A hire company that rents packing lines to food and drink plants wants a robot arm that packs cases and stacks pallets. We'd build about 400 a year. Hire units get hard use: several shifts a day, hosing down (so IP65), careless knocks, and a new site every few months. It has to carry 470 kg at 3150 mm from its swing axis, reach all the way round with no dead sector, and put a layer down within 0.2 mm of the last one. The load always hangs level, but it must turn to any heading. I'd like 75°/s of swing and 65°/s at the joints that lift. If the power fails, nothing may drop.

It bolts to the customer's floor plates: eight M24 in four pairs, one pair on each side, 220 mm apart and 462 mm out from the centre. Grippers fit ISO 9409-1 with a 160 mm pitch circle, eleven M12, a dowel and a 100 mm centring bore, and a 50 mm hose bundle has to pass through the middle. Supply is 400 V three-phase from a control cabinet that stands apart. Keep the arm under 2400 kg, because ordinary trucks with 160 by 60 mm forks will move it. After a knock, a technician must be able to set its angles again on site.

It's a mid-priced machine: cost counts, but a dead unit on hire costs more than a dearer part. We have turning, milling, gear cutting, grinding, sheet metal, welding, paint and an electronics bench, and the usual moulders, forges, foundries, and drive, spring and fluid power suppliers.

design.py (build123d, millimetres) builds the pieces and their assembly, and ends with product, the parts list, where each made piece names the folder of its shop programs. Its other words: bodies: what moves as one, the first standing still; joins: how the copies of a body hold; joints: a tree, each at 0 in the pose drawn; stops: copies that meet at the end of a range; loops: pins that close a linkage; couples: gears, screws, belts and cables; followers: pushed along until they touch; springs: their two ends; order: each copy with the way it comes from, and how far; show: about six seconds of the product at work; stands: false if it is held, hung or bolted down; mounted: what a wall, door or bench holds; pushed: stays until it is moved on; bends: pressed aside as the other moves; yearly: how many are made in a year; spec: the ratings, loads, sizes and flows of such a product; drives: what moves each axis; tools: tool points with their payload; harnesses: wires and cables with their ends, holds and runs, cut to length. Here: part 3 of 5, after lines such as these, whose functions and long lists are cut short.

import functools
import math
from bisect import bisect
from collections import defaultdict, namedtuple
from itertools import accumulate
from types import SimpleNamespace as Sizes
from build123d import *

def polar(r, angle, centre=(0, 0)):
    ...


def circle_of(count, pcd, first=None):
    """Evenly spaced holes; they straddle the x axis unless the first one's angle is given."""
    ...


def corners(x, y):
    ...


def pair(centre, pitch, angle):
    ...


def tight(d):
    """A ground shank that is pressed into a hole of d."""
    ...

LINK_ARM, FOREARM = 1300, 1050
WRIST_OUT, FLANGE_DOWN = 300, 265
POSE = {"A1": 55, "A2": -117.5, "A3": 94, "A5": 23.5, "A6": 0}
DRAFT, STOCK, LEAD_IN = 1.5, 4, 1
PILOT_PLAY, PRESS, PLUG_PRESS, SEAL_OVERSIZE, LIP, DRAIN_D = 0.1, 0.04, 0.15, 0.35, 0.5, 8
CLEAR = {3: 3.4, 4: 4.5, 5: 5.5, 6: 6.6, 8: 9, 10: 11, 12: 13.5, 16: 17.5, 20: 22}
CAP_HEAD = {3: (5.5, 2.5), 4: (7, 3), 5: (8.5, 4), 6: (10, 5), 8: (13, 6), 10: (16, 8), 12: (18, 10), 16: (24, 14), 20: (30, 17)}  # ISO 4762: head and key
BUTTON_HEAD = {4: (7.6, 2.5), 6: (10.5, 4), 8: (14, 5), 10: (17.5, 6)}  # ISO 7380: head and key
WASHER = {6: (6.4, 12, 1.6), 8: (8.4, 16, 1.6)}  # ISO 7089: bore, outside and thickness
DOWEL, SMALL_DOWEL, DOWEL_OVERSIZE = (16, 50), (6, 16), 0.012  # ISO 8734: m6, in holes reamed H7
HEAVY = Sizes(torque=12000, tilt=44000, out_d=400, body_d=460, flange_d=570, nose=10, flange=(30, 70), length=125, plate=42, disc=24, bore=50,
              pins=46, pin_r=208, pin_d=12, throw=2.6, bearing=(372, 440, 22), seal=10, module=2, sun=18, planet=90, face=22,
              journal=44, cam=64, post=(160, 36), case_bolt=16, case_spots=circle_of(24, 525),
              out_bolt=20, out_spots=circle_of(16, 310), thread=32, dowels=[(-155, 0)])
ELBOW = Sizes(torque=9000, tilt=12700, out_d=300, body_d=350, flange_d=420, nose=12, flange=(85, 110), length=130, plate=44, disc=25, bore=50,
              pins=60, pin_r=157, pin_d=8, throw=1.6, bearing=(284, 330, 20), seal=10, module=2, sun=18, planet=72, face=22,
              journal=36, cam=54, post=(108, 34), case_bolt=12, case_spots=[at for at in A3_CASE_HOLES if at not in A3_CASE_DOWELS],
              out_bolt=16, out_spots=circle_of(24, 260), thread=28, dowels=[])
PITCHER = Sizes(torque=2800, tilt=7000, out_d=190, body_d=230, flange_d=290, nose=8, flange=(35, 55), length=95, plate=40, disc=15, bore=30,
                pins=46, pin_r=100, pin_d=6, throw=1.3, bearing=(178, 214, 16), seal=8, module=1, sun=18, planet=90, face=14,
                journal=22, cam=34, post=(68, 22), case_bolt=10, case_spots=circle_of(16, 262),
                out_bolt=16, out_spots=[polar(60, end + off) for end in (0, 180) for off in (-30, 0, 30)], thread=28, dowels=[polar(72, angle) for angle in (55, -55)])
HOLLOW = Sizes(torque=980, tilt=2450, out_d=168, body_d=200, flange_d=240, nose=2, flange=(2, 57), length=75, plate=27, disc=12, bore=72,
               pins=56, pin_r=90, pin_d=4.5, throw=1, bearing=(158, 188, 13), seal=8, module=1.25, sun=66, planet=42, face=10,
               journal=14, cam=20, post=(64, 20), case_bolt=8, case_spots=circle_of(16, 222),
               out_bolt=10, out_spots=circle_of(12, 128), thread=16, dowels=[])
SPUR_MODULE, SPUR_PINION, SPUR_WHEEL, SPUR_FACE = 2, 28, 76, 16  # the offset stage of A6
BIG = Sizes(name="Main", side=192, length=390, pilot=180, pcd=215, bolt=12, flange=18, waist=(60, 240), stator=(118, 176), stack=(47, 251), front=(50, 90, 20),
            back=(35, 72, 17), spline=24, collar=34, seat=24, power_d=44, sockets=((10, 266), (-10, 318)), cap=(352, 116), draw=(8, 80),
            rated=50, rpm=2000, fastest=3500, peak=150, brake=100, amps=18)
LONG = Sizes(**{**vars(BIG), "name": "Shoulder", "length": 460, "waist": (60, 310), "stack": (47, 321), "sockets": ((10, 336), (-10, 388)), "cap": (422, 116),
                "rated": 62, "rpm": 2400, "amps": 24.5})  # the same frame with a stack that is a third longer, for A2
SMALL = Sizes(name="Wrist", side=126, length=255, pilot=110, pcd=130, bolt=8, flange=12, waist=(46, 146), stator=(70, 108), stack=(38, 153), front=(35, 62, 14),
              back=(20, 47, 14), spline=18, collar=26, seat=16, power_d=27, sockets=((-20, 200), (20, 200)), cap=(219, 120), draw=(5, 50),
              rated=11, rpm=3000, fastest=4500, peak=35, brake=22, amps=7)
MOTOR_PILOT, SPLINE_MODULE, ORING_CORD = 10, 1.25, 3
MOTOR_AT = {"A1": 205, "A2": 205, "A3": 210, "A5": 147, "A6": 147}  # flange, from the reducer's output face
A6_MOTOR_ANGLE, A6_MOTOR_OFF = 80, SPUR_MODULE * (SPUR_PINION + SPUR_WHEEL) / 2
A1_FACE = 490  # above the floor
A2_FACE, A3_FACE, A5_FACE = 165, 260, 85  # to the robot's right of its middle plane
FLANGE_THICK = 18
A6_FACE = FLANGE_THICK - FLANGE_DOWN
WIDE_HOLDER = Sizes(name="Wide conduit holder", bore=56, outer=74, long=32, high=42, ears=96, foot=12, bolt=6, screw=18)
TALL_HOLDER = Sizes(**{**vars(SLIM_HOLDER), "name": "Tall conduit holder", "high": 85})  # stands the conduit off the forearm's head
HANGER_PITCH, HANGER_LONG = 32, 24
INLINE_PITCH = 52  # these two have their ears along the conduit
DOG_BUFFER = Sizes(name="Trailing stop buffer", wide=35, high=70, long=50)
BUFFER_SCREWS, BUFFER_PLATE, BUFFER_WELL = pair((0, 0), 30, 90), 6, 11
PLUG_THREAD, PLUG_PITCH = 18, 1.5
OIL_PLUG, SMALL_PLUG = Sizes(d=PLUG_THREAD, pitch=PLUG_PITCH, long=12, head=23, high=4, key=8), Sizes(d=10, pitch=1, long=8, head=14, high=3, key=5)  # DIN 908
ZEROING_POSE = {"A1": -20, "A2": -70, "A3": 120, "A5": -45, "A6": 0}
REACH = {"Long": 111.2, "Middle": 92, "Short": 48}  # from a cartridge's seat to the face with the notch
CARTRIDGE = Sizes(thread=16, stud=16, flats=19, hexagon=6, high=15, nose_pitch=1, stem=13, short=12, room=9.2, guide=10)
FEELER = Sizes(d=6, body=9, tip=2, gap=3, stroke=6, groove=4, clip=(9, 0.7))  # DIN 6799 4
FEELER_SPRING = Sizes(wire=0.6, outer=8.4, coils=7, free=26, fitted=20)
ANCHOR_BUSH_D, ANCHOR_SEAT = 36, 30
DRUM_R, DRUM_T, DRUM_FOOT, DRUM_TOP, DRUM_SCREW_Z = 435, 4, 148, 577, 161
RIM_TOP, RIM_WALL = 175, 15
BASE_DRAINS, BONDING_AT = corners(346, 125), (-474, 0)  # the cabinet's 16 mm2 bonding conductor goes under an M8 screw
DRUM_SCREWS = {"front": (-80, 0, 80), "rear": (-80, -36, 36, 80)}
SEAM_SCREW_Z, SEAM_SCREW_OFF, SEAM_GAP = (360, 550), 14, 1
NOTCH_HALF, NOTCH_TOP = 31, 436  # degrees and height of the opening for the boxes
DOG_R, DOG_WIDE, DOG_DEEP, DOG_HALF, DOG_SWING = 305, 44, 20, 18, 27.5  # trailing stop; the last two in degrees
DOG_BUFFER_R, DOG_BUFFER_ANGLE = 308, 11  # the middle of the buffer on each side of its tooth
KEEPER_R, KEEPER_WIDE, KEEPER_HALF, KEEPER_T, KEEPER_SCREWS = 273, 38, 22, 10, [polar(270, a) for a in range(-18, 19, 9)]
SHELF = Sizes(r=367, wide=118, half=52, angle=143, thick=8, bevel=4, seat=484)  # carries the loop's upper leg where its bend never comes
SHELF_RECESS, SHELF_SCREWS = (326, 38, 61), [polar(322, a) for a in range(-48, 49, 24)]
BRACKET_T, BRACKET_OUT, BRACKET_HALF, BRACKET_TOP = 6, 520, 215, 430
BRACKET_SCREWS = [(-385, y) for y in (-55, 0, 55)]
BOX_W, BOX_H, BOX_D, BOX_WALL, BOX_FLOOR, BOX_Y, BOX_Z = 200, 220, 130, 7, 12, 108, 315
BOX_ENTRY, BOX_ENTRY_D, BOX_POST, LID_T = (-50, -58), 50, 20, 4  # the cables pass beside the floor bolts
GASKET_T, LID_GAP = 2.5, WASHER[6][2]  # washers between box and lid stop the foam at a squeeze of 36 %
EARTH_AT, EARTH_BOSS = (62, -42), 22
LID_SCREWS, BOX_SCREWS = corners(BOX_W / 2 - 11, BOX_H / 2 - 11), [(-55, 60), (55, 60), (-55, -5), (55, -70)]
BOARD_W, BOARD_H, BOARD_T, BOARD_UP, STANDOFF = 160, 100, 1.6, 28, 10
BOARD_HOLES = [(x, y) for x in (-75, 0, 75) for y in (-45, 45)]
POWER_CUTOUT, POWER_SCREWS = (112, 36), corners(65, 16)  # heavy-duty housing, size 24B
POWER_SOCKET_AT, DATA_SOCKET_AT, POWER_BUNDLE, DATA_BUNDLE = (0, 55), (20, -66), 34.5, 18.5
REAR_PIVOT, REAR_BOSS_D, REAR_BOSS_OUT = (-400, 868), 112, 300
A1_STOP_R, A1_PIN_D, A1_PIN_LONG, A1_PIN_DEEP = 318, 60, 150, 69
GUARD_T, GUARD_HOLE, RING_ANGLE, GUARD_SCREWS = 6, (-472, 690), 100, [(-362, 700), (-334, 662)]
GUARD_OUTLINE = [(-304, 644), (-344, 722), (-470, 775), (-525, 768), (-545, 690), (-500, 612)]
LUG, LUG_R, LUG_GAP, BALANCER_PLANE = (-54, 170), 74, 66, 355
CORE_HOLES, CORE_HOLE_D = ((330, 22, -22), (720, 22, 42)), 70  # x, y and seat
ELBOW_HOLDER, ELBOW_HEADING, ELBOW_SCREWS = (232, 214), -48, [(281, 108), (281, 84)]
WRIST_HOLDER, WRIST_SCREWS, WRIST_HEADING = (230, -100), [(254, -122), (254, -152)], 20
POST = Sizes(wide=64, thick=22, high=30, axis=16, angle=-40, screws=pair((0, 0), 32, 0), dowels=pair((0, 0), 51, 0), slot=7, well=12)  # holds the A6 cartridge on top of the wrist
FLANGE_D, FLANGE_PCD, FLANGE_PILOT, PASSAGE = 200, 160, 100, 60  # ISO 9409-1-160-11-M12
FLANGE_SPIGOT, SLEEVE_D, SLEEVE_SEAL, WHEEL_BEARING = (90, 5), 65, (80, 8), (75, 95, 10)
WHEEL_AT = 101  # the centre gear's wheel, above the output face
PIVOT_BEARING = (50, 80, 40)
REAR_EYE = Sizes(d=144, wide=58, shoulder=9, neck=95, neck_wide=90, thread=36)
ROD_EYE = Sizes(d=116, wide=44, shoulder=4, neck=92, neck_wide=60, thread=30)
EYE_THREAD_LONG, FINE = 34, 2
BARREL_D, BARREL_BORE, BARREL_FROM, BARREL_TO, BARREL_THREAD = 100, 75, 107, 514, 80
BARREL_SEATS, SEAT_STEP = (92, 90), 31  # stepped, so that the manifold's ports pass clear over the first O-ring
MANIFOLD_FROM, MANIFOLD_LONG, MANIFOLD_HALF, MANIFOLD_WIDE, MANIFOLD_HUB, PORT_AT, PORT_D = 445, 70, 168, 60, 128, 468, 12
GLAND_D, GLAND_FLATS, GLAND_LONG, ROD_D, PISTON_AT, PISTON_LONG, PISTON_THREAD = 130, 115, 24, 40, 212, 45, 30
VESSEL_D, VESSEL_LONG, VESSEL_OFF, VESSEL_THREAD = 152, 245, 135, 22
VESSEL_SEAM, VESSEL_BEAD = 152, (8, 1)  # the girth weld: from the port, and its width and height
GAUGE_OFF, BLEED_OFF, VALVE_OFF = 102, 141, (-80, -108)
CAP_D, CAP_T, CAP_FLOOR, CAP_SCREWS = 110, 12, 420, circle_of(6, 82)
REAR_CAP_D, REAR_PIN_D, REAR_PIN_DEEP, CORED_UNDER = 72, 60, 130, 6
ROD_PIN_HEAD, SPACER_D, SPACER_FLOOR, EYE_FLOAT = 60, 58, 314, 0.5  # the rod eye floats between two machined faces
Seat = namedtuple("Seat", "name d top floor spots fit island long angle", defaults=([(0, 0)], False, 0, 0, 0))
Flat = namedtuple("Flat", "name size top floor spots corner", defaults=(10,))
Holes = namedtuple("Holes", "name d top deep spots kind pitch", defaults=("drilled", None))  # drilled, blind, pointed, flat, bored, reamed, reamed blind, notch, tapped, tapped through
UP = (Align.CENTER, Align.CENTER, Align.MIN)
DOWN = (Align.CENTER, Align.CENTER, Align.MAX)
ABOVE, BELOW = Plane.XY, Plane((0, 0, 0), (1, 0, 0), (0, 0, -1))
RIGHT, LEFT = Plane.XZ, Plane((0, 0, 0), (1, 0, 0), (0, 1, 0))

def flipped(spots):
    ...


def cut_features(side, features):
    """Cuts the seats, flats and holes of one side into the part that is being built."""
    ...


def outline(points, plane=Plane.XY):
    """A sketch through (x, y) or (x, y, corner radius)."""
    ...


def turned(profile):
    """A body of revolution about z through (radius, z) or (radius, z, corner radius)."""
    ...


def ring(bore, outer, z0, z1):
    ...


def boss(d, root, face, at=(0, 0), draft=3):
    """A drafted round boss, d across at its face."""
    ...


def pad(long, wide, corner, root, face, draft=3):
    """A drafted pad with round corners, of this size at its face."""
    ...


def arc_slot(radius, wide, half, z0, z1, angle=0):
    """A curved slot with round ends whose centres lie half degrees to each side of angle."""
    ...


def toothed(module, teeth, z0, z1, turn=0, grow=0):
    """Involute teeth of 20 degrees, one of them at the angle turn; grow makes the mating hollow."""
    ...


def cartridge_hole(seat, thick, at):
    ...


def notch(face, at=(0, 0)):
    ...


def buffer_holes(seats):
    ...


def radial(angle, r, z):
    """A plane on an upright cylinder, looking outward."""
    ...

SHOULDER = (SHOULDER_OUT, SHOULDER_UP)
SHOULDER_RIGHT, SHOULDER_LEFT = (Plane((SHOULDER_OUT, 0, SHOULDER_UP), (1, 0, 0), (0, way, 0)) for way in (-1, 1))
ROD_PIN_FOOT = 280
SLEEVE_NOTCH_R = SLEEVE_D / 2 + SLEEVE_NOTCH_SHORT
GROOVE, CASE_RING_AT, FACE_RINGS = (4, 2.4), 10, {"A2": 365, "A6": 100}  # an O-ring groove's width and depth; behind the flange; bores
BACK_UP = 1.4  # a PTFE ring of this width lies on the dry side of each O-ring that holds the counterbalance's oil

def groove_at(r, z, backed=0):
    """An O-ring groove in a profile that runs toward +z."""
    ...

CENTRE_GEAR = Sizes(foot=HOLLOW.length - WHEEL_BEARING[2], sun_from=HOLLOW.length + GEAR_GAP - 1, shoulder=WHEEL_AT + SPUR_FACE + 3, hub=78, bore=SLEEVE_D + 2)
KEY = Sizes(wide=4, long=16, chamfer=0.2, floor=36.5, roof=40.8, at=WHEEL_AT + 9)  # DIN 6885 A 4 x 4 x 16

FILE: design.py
def make_centre_wheel():
    """Pressed and keyed on the centre gear, against the end of its teeth."""
    bore, top = CENTRE_GEAR.hub / 2, WHEEL_AT + SPUR_FACE
    with BuildPart() as wheel:
        add(toothed(SPUR_MODULE, SPUR_WHEEL, WHEEL_AT, top))
        add(turned([(0, WHEEL_AT), (bore + 0.5, WHEEL_AT), (bore, WHEEL_AT + 0.5), (bore, top), (0, top)]), mode=Mode.SUBTRACT)
        Box(KEY.roof, KEY.wide, top, align=(Align.MIN, Align.CENTER, Align.MIN), mode=Mode.SUBTRACT)
    return wheel.part


def make_key():
    with BuildPart() as key:
        with BuildSketch():
            SlotOverall(KEY.long, KEY.wide)
        extrude(amount=KEY.wide)
        chamfer(key.faces().sort_by(Axis.Z)[0].edges() + key.faces().sort_by(Axis.Z)[-1].edges(), KEY.chamfer)
    return key.part


# ================================================================ tool flange and sleeve; z from the A6 output face
FLANGE_RECESS, SLEEVE_FOOT = 8, -7
FLANGE_HOLES = circle_of(12, FLANGE_PCD, 0)

FLANGE_SIDES = [(BELOW, [Holes("tool screws", 12, FLANGE_THICK, FLANGE_THICK, FLANGE_HOLES[1:], "tapped through"),
                         Holes("tool dowel", 12, FLANGE_THICK, FLANGE_THICK, FLANGE_HOLES[:1], "reamed"),
                         Holes("flange screws", CLEAR[10], FLANGE_THICK, FLANGE_THICK, HOLLOW.out_spots),
                         Holes("flange screw heads", 17.5, FLANGE_THICK, 11, HOLLOW.out_spots, "flat")])]


def make_tool_flange():
    face, rim, pilot, spigot, high = -FLANGE_THICK, FLANGE_D / 2, FLANGE_PILOT / 2, (FLANGE_SPIGOT[0] - PILOT_PLAY / 2) / 2, FLANGE_SPIGOT[1]
    with BuildPart() as flange:
        add(turned([(PASSAGE / 2, face + FLANGE_RECESS), (pilot, face + FLANGE_RECESS), (pilot, face + 1), (pilot + 1, face), (rim - 1, face), (rim, face + 1),
                    (rim, 0), (spigot, 0), (spigot, high - 1), (spigot - 1, high), (SLEEVE_D / 2 + 1, high), (SLEEVE_D / 2, high - 1),
                    (SLEEVE_D / 2, SLEEVE_FOOT), (PASSAGE / 2, SLEEVE_FOOT)]))
        cut_features(*FLANGE_SIDES[0])
    return flange.part


SLEEVE_TOP = MOTOR_AT["A6"] + POST.axis + 8
SLEEVE_JIG = [(radial(POST.angle - ZEROING_POSE["A6"], SLEEVE_NOTCH_R, MOTOR_AT["A6"] + POST.axis), [notch(0)])]


def make_sleeve():
    """Turns with the tool flange, and carries the A6 zeroing notch above its seal."""
    a, b = PASSAGE / 2, tight(SLEEVE_D) / 2
    with BuildPart() as sleeve:
        add(turned([(a, SLEEVE_FOOT), (b - 1, SLEEVE_FOOT), (b, SLEEVE_FOOT + 1), (b, SLEEVE_TOP - 1), (b - 1, SLEEVE_TOP), (a, SLEEVE_TOP)]))
        cut_features(*SLEEVE_JIG[0])
    return sleeve.part


# ================================================================ counterbalance
# Oil on the rod side of the piston, under the gas of two accumulators, pulls the link arm upright; the other side breathes air.
# It pulls 57 kN at its shortest and 70 kN at its longest, and leaves the A2 drive 9.6 kNm at most of the 20.6 that weight and payload ask.
CHARGE_BAR = (180, 220)  # at its shortest and at its longest


def eye_outline(eye):
    """The corners where the neck leaves the round of an eye; the neck lies along x."""
    half = eye.neck_wide / 2
    return math.sqrt((eye.d / 2) ** 2 - half ** 2), half


def eye_faces(eye):
    """Below and above the middle of its bearing."""
    low = -PIVOT_BEARING[2] / 2 - eye.shoulder
    return low, low + eye.wide


def eye_sides(eye):
    outer, (low, high) = PIVOT_BEARING[1], eye_faces(eye)
    return [(ABOVE, [Seat("bearing shoulder", outer - 8, high, low), Holes("bearing seat", outer - PRESS, high, eye.wide - eye.shoulder, [(0, 0)], "bored")]),
            (Plane.YZ, [Holes("neck thread", eye.thread, eye.neck, EYE_THREAD_LONG + 1.5 * FINE, [(0, 0)], "tapped", FINE)])]


EYE_BLEND = 14


def make_eye(eye):
    with BuildPart() as part:
        with BuildSketch(Plane.XY.offset(eye_faces(eye)[0])) as plan:
            Circle(eye.d / 2)
            Rectangle(eye.neck, eye.neck_wide, align=(Align.MIN, Align.CENTER))
            fillet([v for v in plan.vertices() if abs(v.X - eye_outline(eye)[0]) < 0.01], EYE_BLEND)
        extrude(amount=eye.wide)
        for side, features in eye_sides(eye):
            cut_features(side, features)
    return part.part


END_THREAD, END_SPIGOT, RELIEF = 22, 38, 4  # of bottom and gland
END_SEAL = END_SPIGOT - 6
# Every thread has a hold on each side. Bottom and gland are tightened to 1400 Nm, the rear eye to 650, piston and rod eye to 500: about 100 kN each.
BOTTOM_FLATS = 90
BARREL_FLATS = Sizes(across=92, long=40, at=BARREL_FROM + END_SPIGOT + 22)  # toward the accumulators
PORT_SEALS = (PORT_AT - 15, PORT_AT + 15)
PORT_RELIEF = [(BARREL_BORE + more, PORT_AT + z) for more, z in ((0, 11), (2, 7), (2, -7), (0, -11))]  # the piston seal passes clear of the ports
BREATHER_THREAD, BREATHER_AT, RING_CHANNEL = (10, 1), (0, BARREL_FROM + END_SPIGOT + 12), 2.5
BARREL_JIG = [(Plane.YZ, [Holes("oil ports", PORT_D, BARREL_SEATS[1] / 2, BARREL_SEATS[1], [(0, PORT_AT)])]),
              (RIGHT, [Holes("breather", BREATHER_THREAD[0], BARREL_D / 2, 14, [BREATHER_AT], "tapped through", BREATHER_THREAD[1])])]


def cut_flats(f):
    """Cuts two spanner flats, across x, into the part that is being built."""
    with Locations(*[(way * f.across, 0, f.at) for way in (1, -1)]):
        Box(f.across, f.across, f.long, mode=Mode.SUBTRACT)


def make_barrel():
    """A ring channel joins its ports to the manifold's, however the two are turned."""
    bore, thread, outer, deep = BARREL_BORE / 2, BARREL_THREAD / 2, BARREL_D / 2, END_THREAD + 1
    wide, seat = ((d - PILOT_PLAY) / 2 for d in BARREL_SEATS)
    channel = [(wide, PORT_AT - 8), (seat - RING_CHANNEL, PORT_AT - 8), (seat - RING_CHANNEL, PORT_AT + 8), (seat, PORT_AT + 8)]
    with BuildPart() as barrel:
        add(turned([(thread, BARREL_FROM), (outer, BARREL_FROM), (outer, MANIFOLD_FROM), (wide, MANIFOLD_FROM),
                    *groove_at(wide, PORT_SEALS[0], -1), *channel, *groove_at(seat, PORT_SEALS[1], 1),
                    (seat, BARREL_TO - 1), (seat - 1, BARREL_TO), (thread, BARREL_TO), (thread, BARREL_TO - deep), (bore + 1, BARREL_TO - deep), (bore, BARREL_TO - deep - 2),
                    *[(d / 2, z) for d, z in PORT_RELIEF], (bore, BARREL_FROM + deep + 2), (bore + 1, BARREL_FROM + deep), (thread, BARREL_FROM + deep)]))
        cut_flats(BARREL_FLATS)
        for side, features in BARREL_JIG:
            cut_features(side, features)
    return barrel.part


def plug_profile(face, way, backed=0):
    """Thread, relief and sealed spigot of bottom and gland, from their face into the barrel."""
    thread, spigot = BARREL_THREAD / 2, (BARREL_BORE - PILOT_PLAY) / 2
    steps = [(thread - 1.5, 0), (thread - 1.5, RELIEF), (thread, RELIEF), (thread, END_THREAD - 5.5), (thread - 1.5, END_THREAD - 4), (spigot, END_THREAD - 4),
             *groove_at(spigot, END_SEAL, backed), (spigot, END_SPIGOT - 1), (spigot - 1, END_SPIGOT)]
    return [(r, face + way * z) for r, z in steps]


def stud_profile(d, long, face, way):
    """A fine thread with its relief, from a shoulder to its tip."""
    return [(r, face + way * z) for r, z in ((d / 2 - 1.5, 0), (d / 2 - 1.5, RELIEF), (d / 2, RELIEF), (d / 2, long - 1.5), (d / 2 - 1.5, long))]


GLAND_FACE = MANIFOLD_FROM + MANIFOLD_LONG
ROD_SEAL, WIPER, PISTON_SEAL = (ROD_D, 50, 7), (ROD_D, 50, 7), (63, BARREL_BORE, 9)
ROD_SEAL_AT, ROD_GUIDE_AT, PISTON_SEAL_AT, PISTON_GUIDES_AT = GLAND_FACE - 4, GLAND_FACE - 30, PISTON_AT + 18, (PISTON_AT + 4, PISTON_AT + 31)
GUIDE_T, GUIDE_PLAY, GUIDE_GAP, ROD_GUIDE, PISTON_GUIDE = 1.5, 0.06, 0.3, 15, 9.7  # guide strips keep rod and piston this gap off the metal
PISTON_PILOT = (32, 14)  # centres the piston and carries its O-ring
CUFF_D, CUFF_LONG = 114, 12
PISTON_JIG = [(BELOW, [Holes("spanner holes", 10, -PISTON_AT, 12, circle_of(4, 50), "blind")])]
BACK_UP_RINGS = {**{f"Manifold back-up ring {d}": (d, PILOT_PLAY) for d in BARREL_SEATS},
                 "Gland back-up ring": (BARREL_BORE, PILOT_PLAY), "Piston back-up ring": (PISTON_PILOT[0], PILOT_PLAY / 2)}  # the bore that each seals, and the play in it
GLAND_GROOVES = [(ROD_D + 2 * GUIDE_T, ROD_GUIDE_AT, ROD_GUIDE_AT + ROD_GUIDE + 0.2), (ROD_SEAL[1], ROD_SEAL_AT, ROD_SEAL_AT + ROD_SEAL[2] + 1)]  # diameter, from and to
PISTON_GROOVES = [*[(BARREL_BORE - 2 * GUIDE_T, z, z + PISTON_GUIDE + 0.2) for z in PISTON_GUIDES_AT], (PISTON_SEAL[0], PISTON_SEAL_AT, PISTON_SEAL_AT + PISTON_SEAL[2] + 1)]


def make_cylinder_bottom():
    stud, plug = stud_profile(REAR_EYE.thread, EYE_THREAD_LONG, REAR_EYE.neck, -1), plug_profile(BARREL_FROM, 1)
    with BuildPart() as bottom:
        add(turned([(0, stud[-1][1]), *stud[::-1], (BARREL_D / 2, REAR_EYE.neck), (BARREL_D / 2, BARREL_FROM), *plug, (0, plug[-1][1])]))
        with BuildSketch():
            RegularPolygon(BOTTOM_FLATS / 2, 6, major_radius=False, rotation=30)
        extrude(amount=plug[-1][1], mode=Mode.INTERSECT)
    return bottom.part


def make_gland():
    """Tightened by its hexagon to 1400 Nm, it clamps the manifold with 100 kN; the oil takes off 70 kN at most."""
    plug, top, bore = plug_profile(GLAND_FACE, -1, -1), GLAND_FACE + GLAND_LONG, ROD_D / 2 + GUIDE_GAP
    with BuildPart() as gland:
        add(turned([(bore + LEAD_IN, plug[-1][1]), *plug[::-1], (GLAND_D / 2, GLAND_FACE), (GLAND_D / 2, top - CUFF_LONG), (CUFF_D / 2, top - CUFF_LONG), (CUFF_D / 2, top - 1),
                    (CUFF_D / 2 - 1, top), (WIPER[1] / 2 + 0.5, top), (WIPER[1] / 2, top - 0.5), (WIPER[1] / 2, top - WIPER[2]), (bore, top - WIPER[2]), (bore, plug[-1][1] + LEAD_IN)]))
        with BuildSketch():
            RegularPolygon(GLAND_FLATS / 2, 6, major_radius=False, rotation=30)
        extrude(amount=top, mode=Mode.INTERSECT)
        add([ring(0, *groove) for groove in GLAND_GROOVES], mode=Mode.SUBTRACT)
    return gland.part


def make_piston():
    r, pilot, top = BARREL_BORE / 2 - GUIDE_GAP, PISTON_PILOT[0] / 2, PISTON_AT + PISTON_LONG
    with BuildPart() as piston:
        add(turned([(PISTON_THREAD / 2, PISTON_AT), (r - 1, PISTON_AT), (r, PISTON_AT + 1), (r, top - 1), (r - 1, top), (pilot + 0.7, top), (pilot, top - 2),
                    (pilot, top - PISTON_PILOT[1] - 1), (PISTON_THREAD / 2, top - PISTON_PILOT[1] - 1)]))
        add([ring(d, BARREL_BORE, z0, z1) for d, z0, z1 in PISTON_GROOVES], mode=Mode.SUBTRACT)
        cut_features(*PISTON_JIG[0])
    return piston.part


def make_back_up_ring(bore, play):
    """Fills its groove out to the bore that it seals; it is slit to go over the land."""
    with BuildPart() as washer:
        add(ring(bore - play - 2 * GROOVE[1], bore, -BACK_UP / 2, BACK_UP / 2))
        with Locations((bore / 2, 0)):
            Box(4 * ORING_CORD, 0.2, 4 * ORING_CORD, rotation=(60, 0, 0), mode=Mode.SUBTRACT)
    return washer.part


def make_guide_ring(bore, wide):
    """A strip that is laid round in its groove."""
    with BuildPart() as strip:
        add(ring(bore, bore + 2 * GUIDE_T - GUIDE_PLAY, 0, wide))
        Box(bore, 2, wide, align=(Align.MIN, Align.CENTER, Align.MIN), mode=Mode.SUBTRACT)
    return strip.part


ROD_PIVOT = tuple(Vector(*SHOULDER) + Vector(*LUG).rotate(Axis.Z, -POSE["A2"]))[:2]
BALANCER_LONG = math.dist(REAR_PIVOT, ROD_PIVOT)
BALANCER_TILT = math.degrees(math.atan2(ROD_PIVOT[1] - REAR_PIVOT[1], ROD_PIVOT[0] - REAR_PIVOT[0]))
ROD_FOOT, ROD_LONG, ROD_LEAD_IN = PISTON_AT + PISTON_LONG, 426, 3  # between its shoulders; 20 degrees for the lips of seal and wiper
ROD_END, PISTON_RING_AT = ROD_FOOT + ROD_LONG, ROD_FOOT - PISTON_PILOT[1] / 2
ROD_NECK_D, ROD_NECK_AT, ROD_FLATS = 38, ROD_END - 36, Sizes(across=32, long=16, at=ROD_END - 27)


def make_piston_rod():
    """Its flats lie on a neck, so that seal and wiper pass clear over them. The bellows is pushed back to bare them, and clamped once the eye is tight."""
    pilot, step = (PISTON_PILOT[0] - PILOT_PLAY / 2) / 2, ROD_FOOT - PISTON_PILOT[1]
    inner, outer = stud_profile(PISTON_THREAD, step - PISTON_AT, step, -1), stud_profile(ROD_EYE.thread, EYE_THREAD_LONG, ROD_END, 1)
    with BuildPart() as rod:
        add(turned([(0, inner[-1][1]), *inner[::-1], (pilot, step), *groove_at(pilot, PISTON_RING_AT, -1), (pilot, ROD_FOOT), (ROD_D / 2, ROD_FOOT),
                    (ROD_D / 2, ROD_NECK_AT - ROD_LEAD_IN), (ROD_NECK_D / 2, ROD_NECK_AT), (ROD_NECK_D / 2, ROD_END), *outer, (0, outer[-1][1])]))
        cut_flats(ROD_FLATS)
    return rod.part


GAUGE_THREAD, VALVE_THREAD, END_PLUG = (13.16, 1.337), (12, 1.5), (PLUG_THREAD, PLUG_PITCH)  # the gauge has G1/4
MANIFOLD_NEAR, PORT_UP, SET_SCREW, SET_SCREW_AT = LEFT, PORT_AT - MANIFOLD_FROM, (10, 20), (0, 58)
MANIFOLD_SIDES = [
    (BELOW, [Holes("barrel seat", BARREL_SEATS[0], 0, SEAT_STEP, [(0, 0)], "bored"),
             Holes("narrow seat", BARREL_SEATS[1], -SEAT_STEP, MANIFOLD_LONG - SEAT_STEP, [(0, 0)], "bored"),
             Holes("accumulator ports", VESSEL_THREAD, 0, 16, pair((0, 0), 2 * VESSEL_OFF, 0), "tapped", 1.5)])]
MANIFOLD_JIG = [
    *[(Plane((way * MANIFOLD_HALF, 0, PORT_UP), (0, 1, 0), (way, 0, 0)),
       [Holes("oil passage", PORT_D, 0, MANIFOLD_HALF - BARREL_SEATS[0] / 2 + 4, [(0, 0)]), Holes("end plug", END_PLUG[0], 0, 15, [(0, 0)], "tapped", END_PLUG[1])]) for way in (1, -1)],
    (MANIFOLD_NEAR, [Holes("gauge port", GAUGE_THREAD[0], MANIFOLD_WIDE / 2, 24, [(GAUGE_OFF, -PORT_UP)], "tapped", GAUGE_THREAD[1]),
                     Holes("bleed hole", 5, MANIFOLD_WIDE / 2, MANIFOLD_WIDE / 2, [(BLEED_OFF, -PORT_UP)]),
                     Holes("bleed plug", SMALL_PLUG.d, MANIFOLD_WIDE / 2, 10, [(BLEED_OFF, -PORT_UP)], "tapped", SMALL_PLUG.pitch),
                     Holes("valve ports", VALVE_THREAD[0], MANIFOLD_WIDE / 2, 24, [(x, -PORT_UP) for x in VALVE_OFF], "tapped", VALVE_THREAD[1])]),
    (RIGHT, [Holes("set screw", SET_SCREW[0], MANIFOLD_HUB / 2, SET_SCREW[1], [SET_SCREW_AT], "tapped through")])]


def make_manifold():
    with BuildPart() as manifold:
        with BuildSketch() as plan:
            Circle(MANIFOLD_HUB / 2)
            Rectangle(2 * MANIFOLD_HALF, MANIFOLD_WIDE)
            fillet(plan.vertices().filter_by(lambda v: abs(v.X) < MANIFOLD_HUB / 2), EYE_BLEND)
        extrude(amount=MANIFOLD_LONG)
        for side, features in MANIFOLD_SIDES + MANIFOLD_JIG:
            cut_features(side, features)
    return manifold.part


def make_accumulator():
    """Diaphragm accumulator; z runs from its port's face to the gas valve."""
    r, end, (wide, high) = VESSEL_D / 2, VESSEL_LONG + 16, VESSEL_BEAD
    bead = [(r, VESSEL_SEAM - wide / 2), (r + 2 * high, VESSEL_SEAM, wide), (r, VESSEL_SEAM + wide / 2)]
    with BuildPart() as vessel:
        add(turned([(0, -14), (VESSEL_THREAD / 2, -14), (VESSEL_THREAD / 2, 0), (16, 0), (16, 14), (r, 22, 62), *bead, (r, end - 8, 62), (16, end), (16, end + 6, 2), (0, end + 6)]))
        with BuildSketch():
            RegularPolygon(20.5, 6, major_radius=False)
        extrude(amount=12)
        add(turned([(0, -14), (5, -14), (5, 23), (r - 8, 30, 55), (r - 8, end / 2), (0, end / 2)]), mode=Mode.SUBTRACT)  # oil side, up to the diaphragm
    return vessel.part


def make_gauge():
    with BuildPart() as gauge:
        add(turned([(0, -12), (GAUGE_THREAD[0] / 2, -12), (GAUGE_THREAD[0] / 2, 12), (31.5, 12, 4), (31.5, 36), (34, 36), (34, 42, 2), (29, 42), (29, 40), (0, 40)]))
        with BuildSketch():
            RegularPolygon(9.5, 6, major_radius=False)
        extrude(amount=12)
    return gauge.part


def make_breather():
    r = BREATHER_THREAD[0] / 2
    with BuildPart() as breather:
        add(hex_socket(17, 6, 6))
        add(turned([(0, -8), (r, -8), (r, 6), (20, 6, 2), (20, 52, 4), (0, 52)]))
        add([ring(0, 6, -8, 52), ring(0, 36, 8, 50)], mode=Mode.SUBTRACT)
    return breather.part


def make_manifold_fitting():
    with BuildPart() as valve:
        add(turned([(0, -10), (6, -10), (6, 14), (10, 14), (10, 34, 2), (0, 34)]))
        with BuildSketch():
            RegularPolygon(9.5, 6, major_radius=False)
        extrude(amount=9)
    return valve.part


BELLOWS_FROM, BELLOWS_TO, BELLOWS_WALL = GLAND_FACE + GLAND_LONG - CUFF_LONG, 678, 2
FOLDS, FOLD_DEEP, FOLD_TAPER = 12, 16, 0.8  # they open to 320 at the end of the stroke
BELLOWS_VENT_D, BELLOWS_VENTS = 6, [polar(31, 180 + off) for off in (-25, 25)]  # low in its end wall, inside the link arm's mouth


def make_bellows():
    """Clamped on the gland and on the rod; it breathes through two vents."""
    cuff, collar, start, end = CUFF_D / 2, ROD_NECK_D / 2, BELLOWS_FROM + CUFF_LONG + 3, BELLOWS_TO - CUFF_LONG
    inside = [(cuff - FOLD_TAPER * k - FOLD_DEEP * (k % 2), start + k * (end - BELLOWS_WALL - start) / (2 * FOLDS)) for k in range(2 * FOLDS + 1)]
    outside = [(r + 2 * BELLOWS_WALL, z) for r, z in inside[::-1]]
    with BuildPart() as bellows:
        add(turned([(cuff - LIP, BELLOWS_FROM), (cuff - LIP, BELLOWS_FROM + 10), *inside, (collar - LIP, inside[-1][1]), (collar - LIP, BELLOWS_TO), (collar + BELLOWS_WALL, BELLOWS_TO),
                    (collar + BELLOWS_WALL, end), (outside[0][0], end), *outside, (cuff + BELLOWS_WALL, start - 3), (cuff + BELLOWS_WALL, BELLOWS_FROM)]))
        cut_features(ABOVE, [Holes("vents", BELLOWS_VENT_D, end, BELLOWS_WALL, BELLOWS_VENTS)])
    return bellows.part


def make_bellows_clamp(seat):
    """A worm-drive band round a cuff."""
    bore = seat + 2 * BELLOWS_WALL - LIP
    with BuildPart() as clamp:
        add(ring(bore, bore + 1.6, 1.5, CUFF_LONG - 1.5))
        with Locations((0, -bore / 2 - 4.5, CUFF_LONG / 2)):
            Cylinder(4, 22, rotation=(0, 90, 0))
    return clamp.part


ROD_PIN_THREAD, ROD_PIN_SHOULDER = 24, BALANCER_PLANE + PIVOT_BEARING[2] / 2 + EYE_FLOAT


def make_rod_pin():
    r, head = PIVOT_BEARING[0] / 2 - 0.01, ROD_PIN_HEAD / 2 - 0.01
    with BuildPart() as pin:
        add(turned([(0, ROD_PIN_FOOT), (r - 1, ROD_PIN_FOOT), (r, ROD_PIN_FOOT + 3), (r, ROD_PIN_SHOULDER), (head - 1, ROD_PIN_SHOULDER), (head, ROD_PIN_SHOULDER + 1),
                    (head, CAP_FLOOR - 1), (head - 1, CAP_FLOOR), (0, CAP_FLOOR)]))
        cut_features(ABOVE, [Holes("cap screw", 12, CAP_FLOOR, ROD_PIN_THREAD, [(0, 0)], "tapped")])
    return pin.part


CAP_SIDES = [(ABOVE, [Holes("cap screws", CLEAR[8], CAP_T, CAP_T, CAP_SCREWS), Holes("cap screw heads", 14.5, CAP_T, 7, CAP_SCREWS, "flat"),
                      Holes("pin screw", CLEAR[12], CAP_T, CAP_T, [(0, 0)]), Holes("pin screw head", 20, CAP_T, 7, [(0, 0)], "flat")])]


def make_rod_pin_cap():
    with BuildPart() as cap:
        add(turned([(0, 0), (CAP_D / 2, 0), (CAP_D / 2, CAP_T - 1), (CAP_D / 2 - 1, CAP_T), (0, CAP_T)]))
        cut_features(*CAP_SIDES[0])
    return cap.part


SPACER_LONG = BALANCER_PLANE - PIVOT_BEARING[2] / 2 - EYE_FLOAT - SPACER_FLOOR


def make_pivot_spacer():
    """Pressed into the link arm's boss."""
    a, b = PIVOT_BEARING[0] / 2 + 0.1, tight(SPACER_D) / 2
    return turned([(a, 0), (b - 1, 0), (b, 1), (b, SPACER_LONG), (a, SPACER_LONG)])


REAR_PIN_FOOT, REAR_PIN_SHOULDER, REAR_PIN_END = REAR_BOSS_OUT - REAR_PIN_DEEP, BALANCER_PLANE - PIVOT_BEARING[2] / 2, BALANCER_PLANE + PIVOT_BEARING[2] / 2


def make_rear_pin():
    """Its shank leaves the boss without a step, at 180 MPa; the journal's shoulder sees 115 MPa."""
    shank, journal, end = tight(REAR_PIN_D) / 2, PIVOT_BEARING[0] / 2 - 0.01, REAR_PIN_END - 0.5
    with BuildPart() as pin:
        add(turned([(0, REAR_PIN_FOOT), (shank - 1, REAR_PIN_FOOT), (shank, REAR_PIN_FOOT + 3), (shank, REAR_PIN_SHOULDER), (journal, REAR_PIN_SHOULDER),
                    (journal, end - 1), (journal - 1, end), (0, end)]))
        cut_features(ABOVE, [Holes("cap screw", 16, end, 28, [(0, 0)], "tapped")])
    return pin.part


def make_rear_pin_cap():
    return turned([(CLEAR[16] / 2, 0), (SPACER_D / 2, 0), (SPACER_D / 2, 3), (REAR_CAP_D / 2, 3), (REAR_CAP_D / 2, CAP_T - 1), (REAR_CAP_D / 2 - 1, CAP_T), (CLEAR[16] / 2, CAP_T)])


# ================================================================ stops, zeroing cartridges, floor bushes
def make_stop_pin():
    """Pressed into the column, z = 0 first. The 93 kN of the A1 drive's peak torque bend it with 210 MPa."""
    r = tight(A1_PIN_D) / 2
    return turned([(0, 0), (r - 1, 0), (r, 3), (r, A1_PIN_LONG - 1), (r - 1, A1_PIN_LONG), (0, A1_PIN_LONG)])


def make_buffer(b):
    """Its screws bear on its steel plate, at the floor of two wells."""
    with BuildPart() as buffer:
        add(pad(b.wide, b.high, 4, 0, b.long, 0))
        fillet(buffer.edges().group_by(Axis.Z)[-1], 2)
        cut_features(ABOVE, [Holes("screws", CLEAR[6], b.long, b.long, BUFFER_SCREWS), Holes("wells", BUFFER_WELL, b.long, b.long - BUFFER_PLATE, BUFFER_SCREWS, "flat")])
    return buffer.part


DOG_PLAY, DOG_BACK_R = 0.4, KEEPER_R + KEEPER_WIDE / 2 + 1
DOG_LIP, DOG_HIGH = DOG_DEEP - KEEPER_T - DOG_PLAY, DOG_DEEP + 2 + DOG_BUFFER.high
DOG_SEATS = [Plane(Pos(-DOG_R, 0) * Rot(0, 0, way * DOG_BUFFER_ANGLE) * Pos(DOG_BUFFER_R, -way * DOG_BUFFER.long / 2, DOG_HIGH - DOG_BUFFER.high / 2) * Rot(-way * 90, 0, 0))
             for way in (1, -1)]


def make_trailing_stop():
    """Slides from end to end of the base's groove, so that A1 can turn more than once round; its long foot leaves the keeper 22 kN at peak torque."""
    with BuildPart() as dog:
        with Locations((-DOG_R, 0)):
            add(arc_slot(DOG_R, DOG_WIDE - DOG_PLAY, DOG_HALF, 0, DOG_HIGH))
            add(ring(0, 2 * DOG_BACK_R, DOG_LIP, DOG_HIGH), mode=Mode.SUBTRACT)
        with Locations(*DOG_SEATS):
            Box(DOG_R, 2 * (DOG_HIGH - DOG_DEEP) - DOG_BUFFER.high, DOG_R, align=UP, mode=Mode.SUBTRACT)
        for side, features in buffer_holes(DOG_SEATS):
            cut_features(side, features)
    return dog.part


def make_stop_keeper():
    """Let into the base, over the trailing stop's lip."""
    with BuildPart() as keeper:
        add(arc_slot(KEEPER_R, KEEPER_WIDE - 1, KEEPER_HALF, 0, KEEPER_T))
        with Locations(*KEEPER_SCREWS):
            Cylinder(CLEAR[10] / 2, KEEPER_T, align=UP, mode=Mode.SUBTRACT)
    return keeper.part


def cartridge_levels(size):
    """The tip of the pin, the end of the sleeve and the floor of the spring's room."""
    end = CARTRIDGE.short - REACH[size]
    return FEELER.gap - REACH[size], end, end + CARTRIDGE.guide


def make_cartridge_sleeve(size):
    """From hexagon bar; the dial gauge screws on its nose in place of the cap."""
    c, (_, end, floor) = CARTRIDGE, cartridge_levels(size)
    r, stem = c.thread / 2, c.stem / 2
    with BuildPart() as sleeve:
        add(turned([(0, end), (stem - 1, end), (stem, end + 1), (stem, -c.stud), (r, 1.5 - c.stud), (r, -RELIEF), (stem, -RELIEF), (stem, c.hexagon + 2),
                    (r, c.hexagon + 2), (r, c.high - 0.7), (r - 0.7, c.high), (0, c.high)]))
        add(hex_socket(c.flats, c.hexagon, c.hexagon))
        add([ring(0, FEELER.d, end, c.high), ring(0, c.room, floor, c.high)], mode=Mode.SUBTRACT)
    return sleeve.part


def make_feeler_pin(size):
    (tip, end, floor), r, body, groove = cartridge_levels(size), (FEELER.d - PRESS) / 2, FEELER.body / 2, FEELER.groove / 2
    shoulder, below = floor + FEELER_SPRING.fitted, end - FEELER.clip[1]
    return turned([(0, tip), (FEELER.tip / 2, tip), (r, tip + r - FEELER.tip / 2), (r, below), (groove, below), (groove, end + 0.1), (r, end + 0.1), (r, shoulder),
                   (body, shoulder), (body, CARTRIDGE.high), (0, CARTRIDGE.high)])


def make_feeler_spring():
    s = FEELER_SPRING
    return ring(s.outer - 2 * s.wire, s.outer, 0, s.fitted)


def make_feeler_clip():
    d, thick = FEELER.clip
    with BuildPart() as clip:
        add(ring(FEELER.groove, d, 0, thick))
        Box(d, 3.3, thick, align=(Align.MIN, Align.CENTER, Align.MIN), mode=Mode.SUBTRACT)
    return clip.part


def make_cartridge_cap():
    c = CARTRIDGE
    return turned([(c.thread / 2, c.hexagon), (10, c.hexagon), (10, c.high + 2.5, 2), (0, c.high + 2.5), (0, c.high + 1), (c.thread / 2, c.high + 1)])


POST_DOWEL_DEEP = SMALL_DOWEL[1] / 2 + 1
POST_SIDES = [(ABOVE, [Holes("post screws", CLEAR[6], POST.high, POST.high, POST.screws), Holes("post screw heads", 11, POST.high, POST.well, POST.screws, "flat")]),
              (BELOW, [Seat("dowel slot", SMALL_DOWEL[0], 0, -POST_DOWEL_DEEP, POST.dowels[1:], long=POST.slot)])]
POST_JIG = [(RIGHT, [cartridge_hole(POST.thick / 2, POST.thick, (0, POST.axis))]),
            (BELOW, [Holes("dowel", SMALL_DOWEL[0], 0, POST_DOWEL_DEEP, POST.dowels[:1], "reamed blind")])]


def make_cartridge_post():
    with BuildPart() as post:
        Box(POST.wide, POST.thick, POST.high, align=UP)
        for side, features in POST_SIDES + POST_JIG:
            cut_features(side, features)
    return post.part


ANCHOR_BUSH = Sizes(shank=ANCHOR_BUSH_D + PRESS, long=24, collar=48, high=12, bore=26)


def make_anchor_bush():
    """Seat of an M24 floor bolt."""
    b = ANCHOR_BUSH
    return turned([(b.bore / 2, -b.long), (b.shank / 2 - 1, -b.long), (b.shank / 2, 1 - b.long), (b.shank / 2, 0), (b.collar / 2, 0), (b.collar / 2, b.high - 5),
                   (b.collar / 2 - 5, b.high), (b.bore / 2, b.high)])


# ================================================================ drum cover
SEAM_ANGLE = math.degrees(SEAM_GAP / 2 / DRUM_R)
SEAM_SCREW_ANGLE = math.degrees(SEAM_SCREW_OFF / DRUM_R)
TRIM_HIGH, TRIM_WALL = 12, 1.5
STRIP_T, STRIP_HALF, STRIP_FROM, STRIP_TO = 4, 3.5, RIM_TOP + 4, DRUM_TOP - TRIM_HIGH - 1  # its half width is in degrees


def drum_holes(which):
    """Diameter, and angle and height of each hole."""
    return [(7, [(a, DRUM_SCREW_Z) for a in DRUM_SCREWS[which]]), (5, [(way * (90 - SEAM_SCREW_ANGLE), z) for way in (1, -1) for z in SEAM_SCREW_Z])]


def rolled(outer, thick, half, z0, z1):
    with BuildPart() as shell:
        revolve(outline([(outer - thick, z0), (outer, z0), (outer, z1), (outer - thick, z1)], Plane.XZ.rotated((0, 0, -half))), Axis.Z, 2 * half)
    return shell.part


def make_drum_half(which):
    with BuildPart() as half:
        add(rolled(DRUM_R, DRUM_T, 90 - SEAM_ANGLE, DRUM_FOOT, DRUM_TOP))
        for d, spots in drum_holes(which):
            with Locations(*[radial(a, DRUM_R, z) for a, z in spots]):
                Cylinder(d / 2, 10, mode=Mode.SUBTRACT)
        if which == "rear":
            add(rolled(DRUM_R + 5, 10, NOTCH_HALF, 0, NOTCH_TOP), mode=Mode.SUBTRACT)
    return half.part


def make_edge_trim():
    """A rubber channel, pushed on the top edge of a drum half."""
    inner, low, top, half = DRUM_R - DRUM_T, DRUM_TOP - TRIM_HIGH, DRUM_TOP + TRIM_WALL, 90 - SEAM_ANGLE
    with BuildPart() as trim:
        revolve(outline([(inner - TRIM_WALL, low), (inner + 0.2, low), (inner + 0.2, DRUM_TOP), (DRUM_R - 0.2, DRUM_TOP), (DRUM_R - 0.2, low), (DRUM_R + TRIM_WALL, low),
                         (DRUM_R + TRIM_WALL, top), (inner - TRIM_WALL, top)], Plane.XZ.rotated((0, 0, -half))), Axis.Z, 2 * half)
    return trim.part


STRIP_JIG = [(radial(way * SEAM_SCREW_ANGLE, DRUM_R - DRUM_T, z), [Holes("seam screw", 4, 0, STRIP_T + 1, [(0, 0)], "tapped through")]) for way in (1, -1) for z in SEAM_SCREW_Z]


def make_seam_strip():
    with BuildPart() as strip:
        add(rolled(DRUM_R - DRUM_T, STRIP_T, STRIP_HALF, STRIP_FROM, STRIP_TO))
        for side, features in STRIP_JIG:
            cut_features(side, features)
    return strip.part


# ================================================================ conduit holders and their brackets
RING_SCREWS = pair(GUARD_HOLE, WIDE_HOLDER.ears, RING_ANGLE)
Plate = namedtuple("Plate", "outline corner thick holes tapped")  # holes and tapped: (size, spots)
GUARD = Plate(GUARD_OUTLINE, 12, GUARD_T, [(CLEAR[10], GUARD_SCREWS), (WIDE_HOLDER.bore + 9, [GUARD_HOLE])], [(WIDE_HOLDER.bolt, RING_SCREWS)])
ELBOW_BRACKET = Plate([(266, 70), (296, 70), (306, 166), (288, 262), (260, 268), (150, 272), (124, 254), (146, 214), (188, 160)], 8, GUARD_T,
                      [(CLEAR[8], ELBOW_SCREWS)], [(WIDE_HOLDER.bolt, pair(ELBOW_HOLDER, WIDE_HOLDER.ears, ELBOW_HEADING + 90))])
WRIST_BRACKET = Plate([(268, -166), (268, -108), (238, -60), (208, -60), (190, -124), (222, -166)], 8, GUARD_T,
                      [(CLEAR[8], WRIST_SCREWS)], [(TALL_HOLDER.bolt, pair(WRIST_HOLDER, TALL_HOLDER.ears, WRIST_HEADING + 90))])


def make_plate(plate):
    with BuildPart() as part:
        extrude(outline([(*p, plate.corner) for p in plate.outline]), plate.thick)
        for size, spots in plate.holes + plate.tapped:
            with Locations(*spots):
                if isinstance(size, tuple):
                    add(pad(*size, 3, 0, plate.thick, 0), mode=Mode.SUBTRACT)
                else:
                    Cylinder(size / 2, plate.thick, align=UP, mode=Mode.SUBTRACT)
    return part.part


def holder_ring(h, long):
    a, b = h.bore / 2, h.outer / 2
    return turned([(a + 2, -long / 2), (b, -long / 2, 1), (b, long / 2, 1), (a + 2, long / 2), (a, long / 2 - 5), (a, 5 - long / 2)])


def make_holder(h):
    """Hinged conduit holder on a foot with two ears; the conduit runs along x."""
    with BuildPart() as holder:
        add(Pos(0, 0, h.high) * (Plane.YZ * holder_ring(h, h.long)))
        add(pad(h.long - 6, h.ears + 2.4 * h.bolt, 4, 0, h.foot, 0))
        Box(h.long - 6, h.bore * 0.8, h.high - h.bore / 2 - 2, align=UP)
        add(Pos(0, 0, h.high) * (Plane.YZ * ring(0, h.bore, -h.long, h.long)), mode=Mode.SUBTRACT)
        with Locations(*pair((0, 0), h.ears, 90)):
            Cylinder(CLEAR[h.bolt] / 2, h.foot, align=UP, mode=Mode.SUBTRACT)
    return holder.part


def make_inline_holder(h):
    """A ring on a post, with its ears along the conduit."""
    with BuildPart() as holder:
        add(Pos(0, 0, h.high) * (Plane.YZ * holder_ring(h, h.long)))
        add(pad(INLINE_PITCH + 20, 40, 6, 0, 8, 0))
        Box(h.long - 6, 40, h.high - h.bore / 2 - 2, align=UP)
        with Locations(*pair((0, 0), INLINE_PITCH, 0)):
            Cylinder(CLEAR[8] / 2, 8, align=UP, mode=Mode.SUBTRACT)
    return holder.part


SHELF_JIG = [(ABOVE, [Holes("shelf screws", CLEAR[8], SHELF.thick, SHELF.thick, SHELF_SCREWS)])]


def make_glide_shelf():
    s = SHELF
    with BuildPart() as shelf:
        add(arc_slot(s.r, s.wide, s.half, 0, s.thick))
        chamfer(shelf.edges().group_by(Axis.Z)[-1], s.bevel)
        cut_features(*SHELF_JIG[0])
    return shelf.part

def make_hanger():
    """The same ring on a foot with two threaded inserts."""
    h = WIDE_HOLDER
    with BuildPart() as holder:
        add(Pos(0, 0, h.high) * (Plane.YZ * holder_ring(h, h.long)))
        Box(HANGER_LONG, HANGER_PITCH + 16, 14, align=UP)
        with Locations(*pair((0, 0), HANGER_PITCH, 90)):
            Cylinder(3, 12, align=UP, mode=Mode.SUBTRACT)
    return holder.part


def make_ring_holder():
    """The same ring on a flange, where the conduit passes through a plate."""
    h = WIDE_HOLDER
    with BuildPart() as holder:
        add(pad(h.ears + 20, 40, 14, 0, h.foot, 0))
        Cylinder(h.outer / 2 - 3, h.foot, align=UP, mode=Mode.SUBTRACT)
        add(Pos(0, 0, h.long / 2) * holder_ring(h, h.long))
        with Locations(*pair((0, 0), h.ears, 0)):
            Cylinder(CLEAR[h.bolt] / 2, h.foot, align=UP, mode=Mode.SUBTRACT)
    return holder.part


def make_core_plug():
    """A drawn cup with a rim."""
    r, wall = (CORE_HOLE_D + PLUG_PRESS) / 2, 1.5
    return turned([(0, -12), (r, -12, 3), (r, 0), (r + 5, 0), (r + 5, wall), (r - wall, wall, 2), (r - wall, wall - 12, 1.5), (0, wall - 12)])


# ================================================================ electrical boxes at the back of the base
BRACKET_BEND, BRACKET_FOOT, BRACKET_TOE, BRACKET_WINGS = 8, 78, 366, 197  # its foot is a tongue that passes between the rear floor bolts
BONDING_WAY_D = 24
BOX_CENTRES = [(-BOX_Y, BOX_Z), (BOX_Y, BOX_Z)]  # data box and power box, as seen from behind
BRACKET_BACK = Plane((-BRACKET_OUT, 0, 0), (0, -1, 0), (-1, 0, 0))
BRACKET_JIG = [(BRACKET_BACK, [Holes("box screws", 6, 0, BRACKET_T, [(u + x, v + y) for u, v in BOX_CENTRES for x, y in BOX_SCREWS], "tapped through")])]


def make_box_bracket():
    out, inner = -BRACKET_OUT, BRACKET_T - BRACKET_OUT
    with BuildPart() as bracket:
        extrude(outline([(-BRACKET_TOE, RIM_TOP), (out, RIM_TOP, BRACKET_BEND + BRACKET_T), (out, BRACKET_TOP), (inner, BRACKET_TOP),
                         (inner, RIM_TOP + BRACKET_T, BRACKET_BEND), (-BRACKET_TOE, RIM_TOP + BRACKET_T)], Plane.XZ), BRACKET_HALF, both=True)
        with Locations(*[(out, way * BRACKET_HALF, BRACKET_WINGS) for way in (1, -1)]):
            Box(2 * BRACKET_OUT, 2 * (BRACKET_HALF - BRACKET_FOOT), BRACKET_WINGS, align=DOWN, mode=Mode.SUBTRACT)
        cut_features(ABOVE, [Holes("foot screws", CLEAR[10], RIM_TOP + BRACKET_T, BRACKET_T, BRACKET_SCREWS),
                             Holes("way to the bonding screw", BONDING_WAY_D, RIM_TOP + BRACKET_T, BRACKET_T, [BONDING_AT])])
        cut_features(BRACKET_BACK, [Holes("cable ways", BOX_ENTRY_D + 24, 0, BRACKET_T, [(u + BOX_ENTRY[0], v + BOX_ENTRY[1]) for u, v in BOX_CENTRES])])
        cut_features(*BRACKET_JIG[0])
    return bracket.part


BOX_STOCK = 2.5
BOX_SIDES = [
    (BELOW, [Flat("back", (BOX_W + 10, BOX_H + 10), BOX_STOCK, 0, [(0, 0)]), Seat("cable entry", BOX_ENTRY_D + 0.5, 0, -BOX_FLOOR - 1, flipped([BOX_ENTRY]))]),
    (ABOVE, [Flat("rim", (BOX_W + 10, BOX_H + 10), BOX_D + BOX_STOCK, BOX_D, [(0, 0)]), Holes("lid screws", 6, BOX_D, 14, LID_SCREWS, "tapped")])]
BOX_JIG = [(ABOVE, [Holes("box screws", CLEAR[6], BOX_FLOOR, BOX_FLOOR, BOX_SCREWS), Holes("earth screw", 6, EARTH_BOSS, 12, [EARTH_AT], "tapped"),
                    Holes("standoffs", 3, BOX_FLOOR, 7, [(x, BOARD_UP + y) for x, y in BOARD_HOLES], "tapped")])]


def box_opening(z, less):
    """The inside outline, which goes round the four screw posts."""
    with BuildSketch(Plane.XY.offset(z)) as opening:
        Rectangle(BOX_W - 2 * (BOX_WALL + less), BOX_H - 2 * (BOX_WALL + less))
        with Locations(*corners(BOX_W / 2, BOX_H / 2)):
            RectangleRounded(2 * (BOX_POST + less), 2 * (BOX_POST + less), 7, mode=Mode.SUBTRACT)
        fillet(opening.vertices().filter_by(lambda v: max(abs(v.X) - BOX_W / 2, abs(v.Y) - BOX_H / 2) > -BOX_WALL - less - 0.01), 4)
    return opening.sketch.face()


@functools.cache
def box_casting():
    taper = (BOX_D - BOX_FLOOR) * math.tan(math.radians(DRAFT))
    with BuildPart() as box:
        add(pad(BOX_W - 7, BOX_H - 7, 8, BOX_D + BOX_STOCK, -BOX_STOCK, DRAFT))
        loft([box_opening(BOX_FLOOR, taper), box_opening(BOX_D + BOX_STOCK, 0)], ruled=True, mode=Mode.SUBTRACT)
        add(boss(18, BOX_FLOOR, EARTH_BOSS, EARTH_AT))
    return box.part


def make_box():
    with BuildPart() as box:
        add(box_casting())
        for side, features in BOX_SIDES + BOX_JIG:
            cut_features(side, features)
    return box.part


GASKET_HOLE = WASHER[6][1] + 0.5


def make_lid_gasket():
    """Closed-cell foam."""
    with BuildPart() as gasket:
        add(pad(BOX_W, BOX_H, 11, 0, GASKET_T, 0))
        extrude(box_opening(0, 0), GASKET_T, mode=Mode.SUBTRACT)
        with Locations(*LID_SCREWS):
            Cylinder(GASKET_HOLE / 2, GASKET_T, align=UP, mode=Mode.SUBTRACT)
    return gasket.part


POWER_LID = Plate(corners(BOX_W / 2, BOX_H / 2), 11, LID_T, [(CLEAR[6], LID_SCREWS), (POWER_CUTOUT, [POWER_SOCKET_AT])], [(4, [(x, POWER_SOCKET_AT[1] + y) for x, y in POWER_SCREWS])])
DATA_SCREWS = corners(10, 10)  # square flange of an M23 socket
DATA_LID = Plate(corners(BOX_W / 2, BOX_H / 2), 11, LID_T, [(CLEAR[6], LID_SCREWS), (20, [DATA_SOCKET_AT])], [(3, [(DATA_SOCKET_AT[0] + x, DATA_SOCKET_AT[1] + y) for x, y in DATA_SCREWS])])


def make_power_socket():
    with BuildPart() as socket:
        add(pad(140, 44, 4, 0, 4, 0))
        add(pad(120, 43, 5, 4, 28, 0))
        add(pad(112, 35, 3, 16, 28, 0), mode=Mode.SUBTRACT)
        add(pad(POWER_CUTOUT[0] - 2, POWER_CUTOUT[1] - 2, 3, -14, 0, 0))
        with Locations(*POWER_SCREWS):
            Cylinder(CLEAR[4] / 2, 4, align=UP, mode=Mode.SUBTRACT)
    return socket.part


def make_data_socket():
    with BuildPart() as socket:
        add(pad(27, 27, 3, 0, 3, 0))
        add(turned([(0, -10), (9.5, -10), (9.5, 3), (10.5, 3), (10.5, 22), (9, 22), (9, 10), (0, 10)]))
        with Locations(*DATA_SCREWS):
            Cylinder(CLEAR[3] / 2, 3, align=UP, mode=Mode.SUBTRACT)
    return socket.part


ENTRY = Sizes(flats=55, pitch=1.5, stud=20, nut=5)


def make_cable_entry(bore):
    """Its conductive insert grips each cable's bared screen all round."""
    with BuildPart() as gland:
        add(turned([(0, -14), (26, -14, 3), (26, 0), (BOX_ENTRY_D / 2, 0), (BOX_ENTRY_D / 2, ENTRY.stud), (0, ENTRY.stud)]))
        add(hex_socket(ENTRY.flats, 0, 6))
        Cylinder(bore / 2, 2 * ENTRY.stud, mode=Mode.SUBTRACT)
    return gland.part


def make_entry_nut():
    with BuildPart() as nut:
        add(hex_socket(ENTRY.flats, ENTRY.nut, ENTRY.nut))
        Cylinder(BOX_ENTRY_D / 2, ENTRY.nut, align=UP, mode=Mode.SUBTRACT)
    return nut.part


def make_resolver_board():
    with BuildPart() as board:
        Box(BOARD_W, BOARD_H, BOARD_T, align=UP)
        with Locations(*BOARD_HOLES):
            Cylinder(1.6, BOARD_T, align=UP, mode=Mode.SUBTRACT)
    return board.part


# ================================================================ fasteners
def hex_socket(across, top, deep):
    with BuildPart() as key:
        with BuildSketch(Plane.XY.offset(top)):
            RegularPolygon(across / 2, 6, major_radius=False)
        extrude(amount=-deep)
    return key.part


def make_screw(d, long):
    head, key = CAP_HEAD[d]
    with BuildPart() as screw:
        add(turned([(0, -long), (d / 2 - 0.4, -long), (d / 2, 0.4 - long), (d / 2, 0), (head / 2, 0), (head / 2, 0.9 * d), (head / 2 - 0.1 * d, d), (0, d)]))
        add(hex_socket(key, d, 0.55 * d), mode=Mode.SUBTRACT)
    return screw.part


def make_button_screw(d, long):
    (head, key), high = BUTTON_HEAD[d], 0.55 * d
    with BuildPart() as screw:
        add(turned([(0, -long), (d / 2, -long), (d / 2, 0), (head / 2, 0), (head / 2, 0.18 * high), (0.44 * head, 0.55 * high), (0.24 * head, high), (0, high)]))
        add(hex_socket(key, high, d / 3), mode=Mode.SUBTRACT)
    return screw.part


def make_washer(bore, outer, thick):
    return ring(bore, outer, 0, thick)


def make_set_screw(d, long):
    with BuildPart() as screw:
        add(turned([(0, -long), (d / 2 - 0.6, -long), (d / 2, 0.6 - long), (d / 2, 0), (0, 0)]))
        add(hex_socket(d / 2, 0, 0.6 * d), mode=Mode.SUBTRACT)
    return screw.part


def make_dowel(d, long):
    r, lead = (d + DOWEL_OVERSIZE) / 2, d / 10
    return turned([(0, 0), (r - lead / 2, 0), (r, lead), (r, long - lead), (r - lead / 2, long), (0, long)])


def make_screw_plug(p):
    """With its captive seal."""
    with BuildPart() as plug:
        add(turned([(0, -p.long), (p.d / 2, -p.long), (p.d / 2, 0), (p.head / 2, 0), (p.head / 2, p.high), (0, p.high)]))
        add(hex_socket(p.key, p.high, p.key - 1), mode=Mode.SUBTRACT)
    return plug.part


def make_standoff():
    with BuildPart() as standoff:
        add(hex_socket(5.5, STANDOFF, STANDOFF))
        Cylinder(1.5, 6, align=DOWN)
        with Locations((0, 0, STANDOFF)):
            Cylinder(1.5, 7, align=DOWN, mode=Mode.SUBTRACT)
    return standoff.part


# ================================================================ where every copy sits, in the order of assembly
BASE = Rot(0, 0, -POSE["A1"])
COLUMN = Location()
ARM = SHOULDER_RIGHT.location * Rot(0, 0, -POSE["A2"])
FORE = ARM * Pos(LINK_ARM, 0) * Rot(0, 0, -POSE["A3"])
WRIST = FORE * Pos(FOREARM, 0) * Rot(0, 0, -POSE["A5"]) * Rot(-90, 0, 0)
OVER = Rot(180, 0, 0)
REAR_AXIS = RIGHT.location * Pos(*REAR_PIVOT) * Rot(0, 0, BALANCER_TILT)
ROD_AXIS = REAR_AXIS * Pos(BALANCER_LONG, 0)
CYLINDER = REAR_AXIS * Plane((0, 0, BALANCER_PLANE), (0, 1, 0), (1, 0, 0)).location
ROD = CYLINDER * Pos(0, 0, BALANCER_LONG - ROD_EYE.neck - ROD_LONG - PISTON_LONG - PISTON_AT)

# way: +1 where the carrier turns with the axis, -1 where the case does; sockets: the side of the motor they are on, and where their plugs point
DRIVES = {
    "A1": Sizes(g=HEAVY, m=BIG, size="Heavy", frame=Pos(0, 0, A1_FACE), case="column", carrier="base", way=-1, pinion="Heavy pinion", sockets=(180, (0, -1, 0))),
    "A2": Sizes(g=HEAVY, m=LONG, size="Heavy", frame=SHOULDER_LEFT.offset(-A2_FACE).location, case="column", carrier="link arm", way=1, pinion="Heavy pinion", sockets=(180, (0, -1, 0))),
    "A3": Sizes(g=ELBOW, m=BIG, size="A3", frame=FORE * Pos(0, 0, A3_FACE) * OVER, case="forearm", carrier="link arm", way=-1, pinion="Heavy pinion", sockets=(0, (0, -1, 0))),
    "A5": Sizes(g=PITCHER, m=SMALL, size="A5", frame=WRIST * LEFT.offset(-A5_FACE).location, case="wrist", carrier="forearm", way=-1, pinion="A5 pinion", sockets=(0, (0, 0, -1))),
    "A6": Sizes(g=HOLLOW, m=SMALL, size="A6", frame=WRIST * Pos(WRIST_OUT, 0, A6_FACE), case="wrist", carrier="flange", way=1, pinion="A6 pinion", sockets=(A6_MOTOR_ANGLE + 90, (0, 0, -1)))}
EFFICIENCY = 0.85
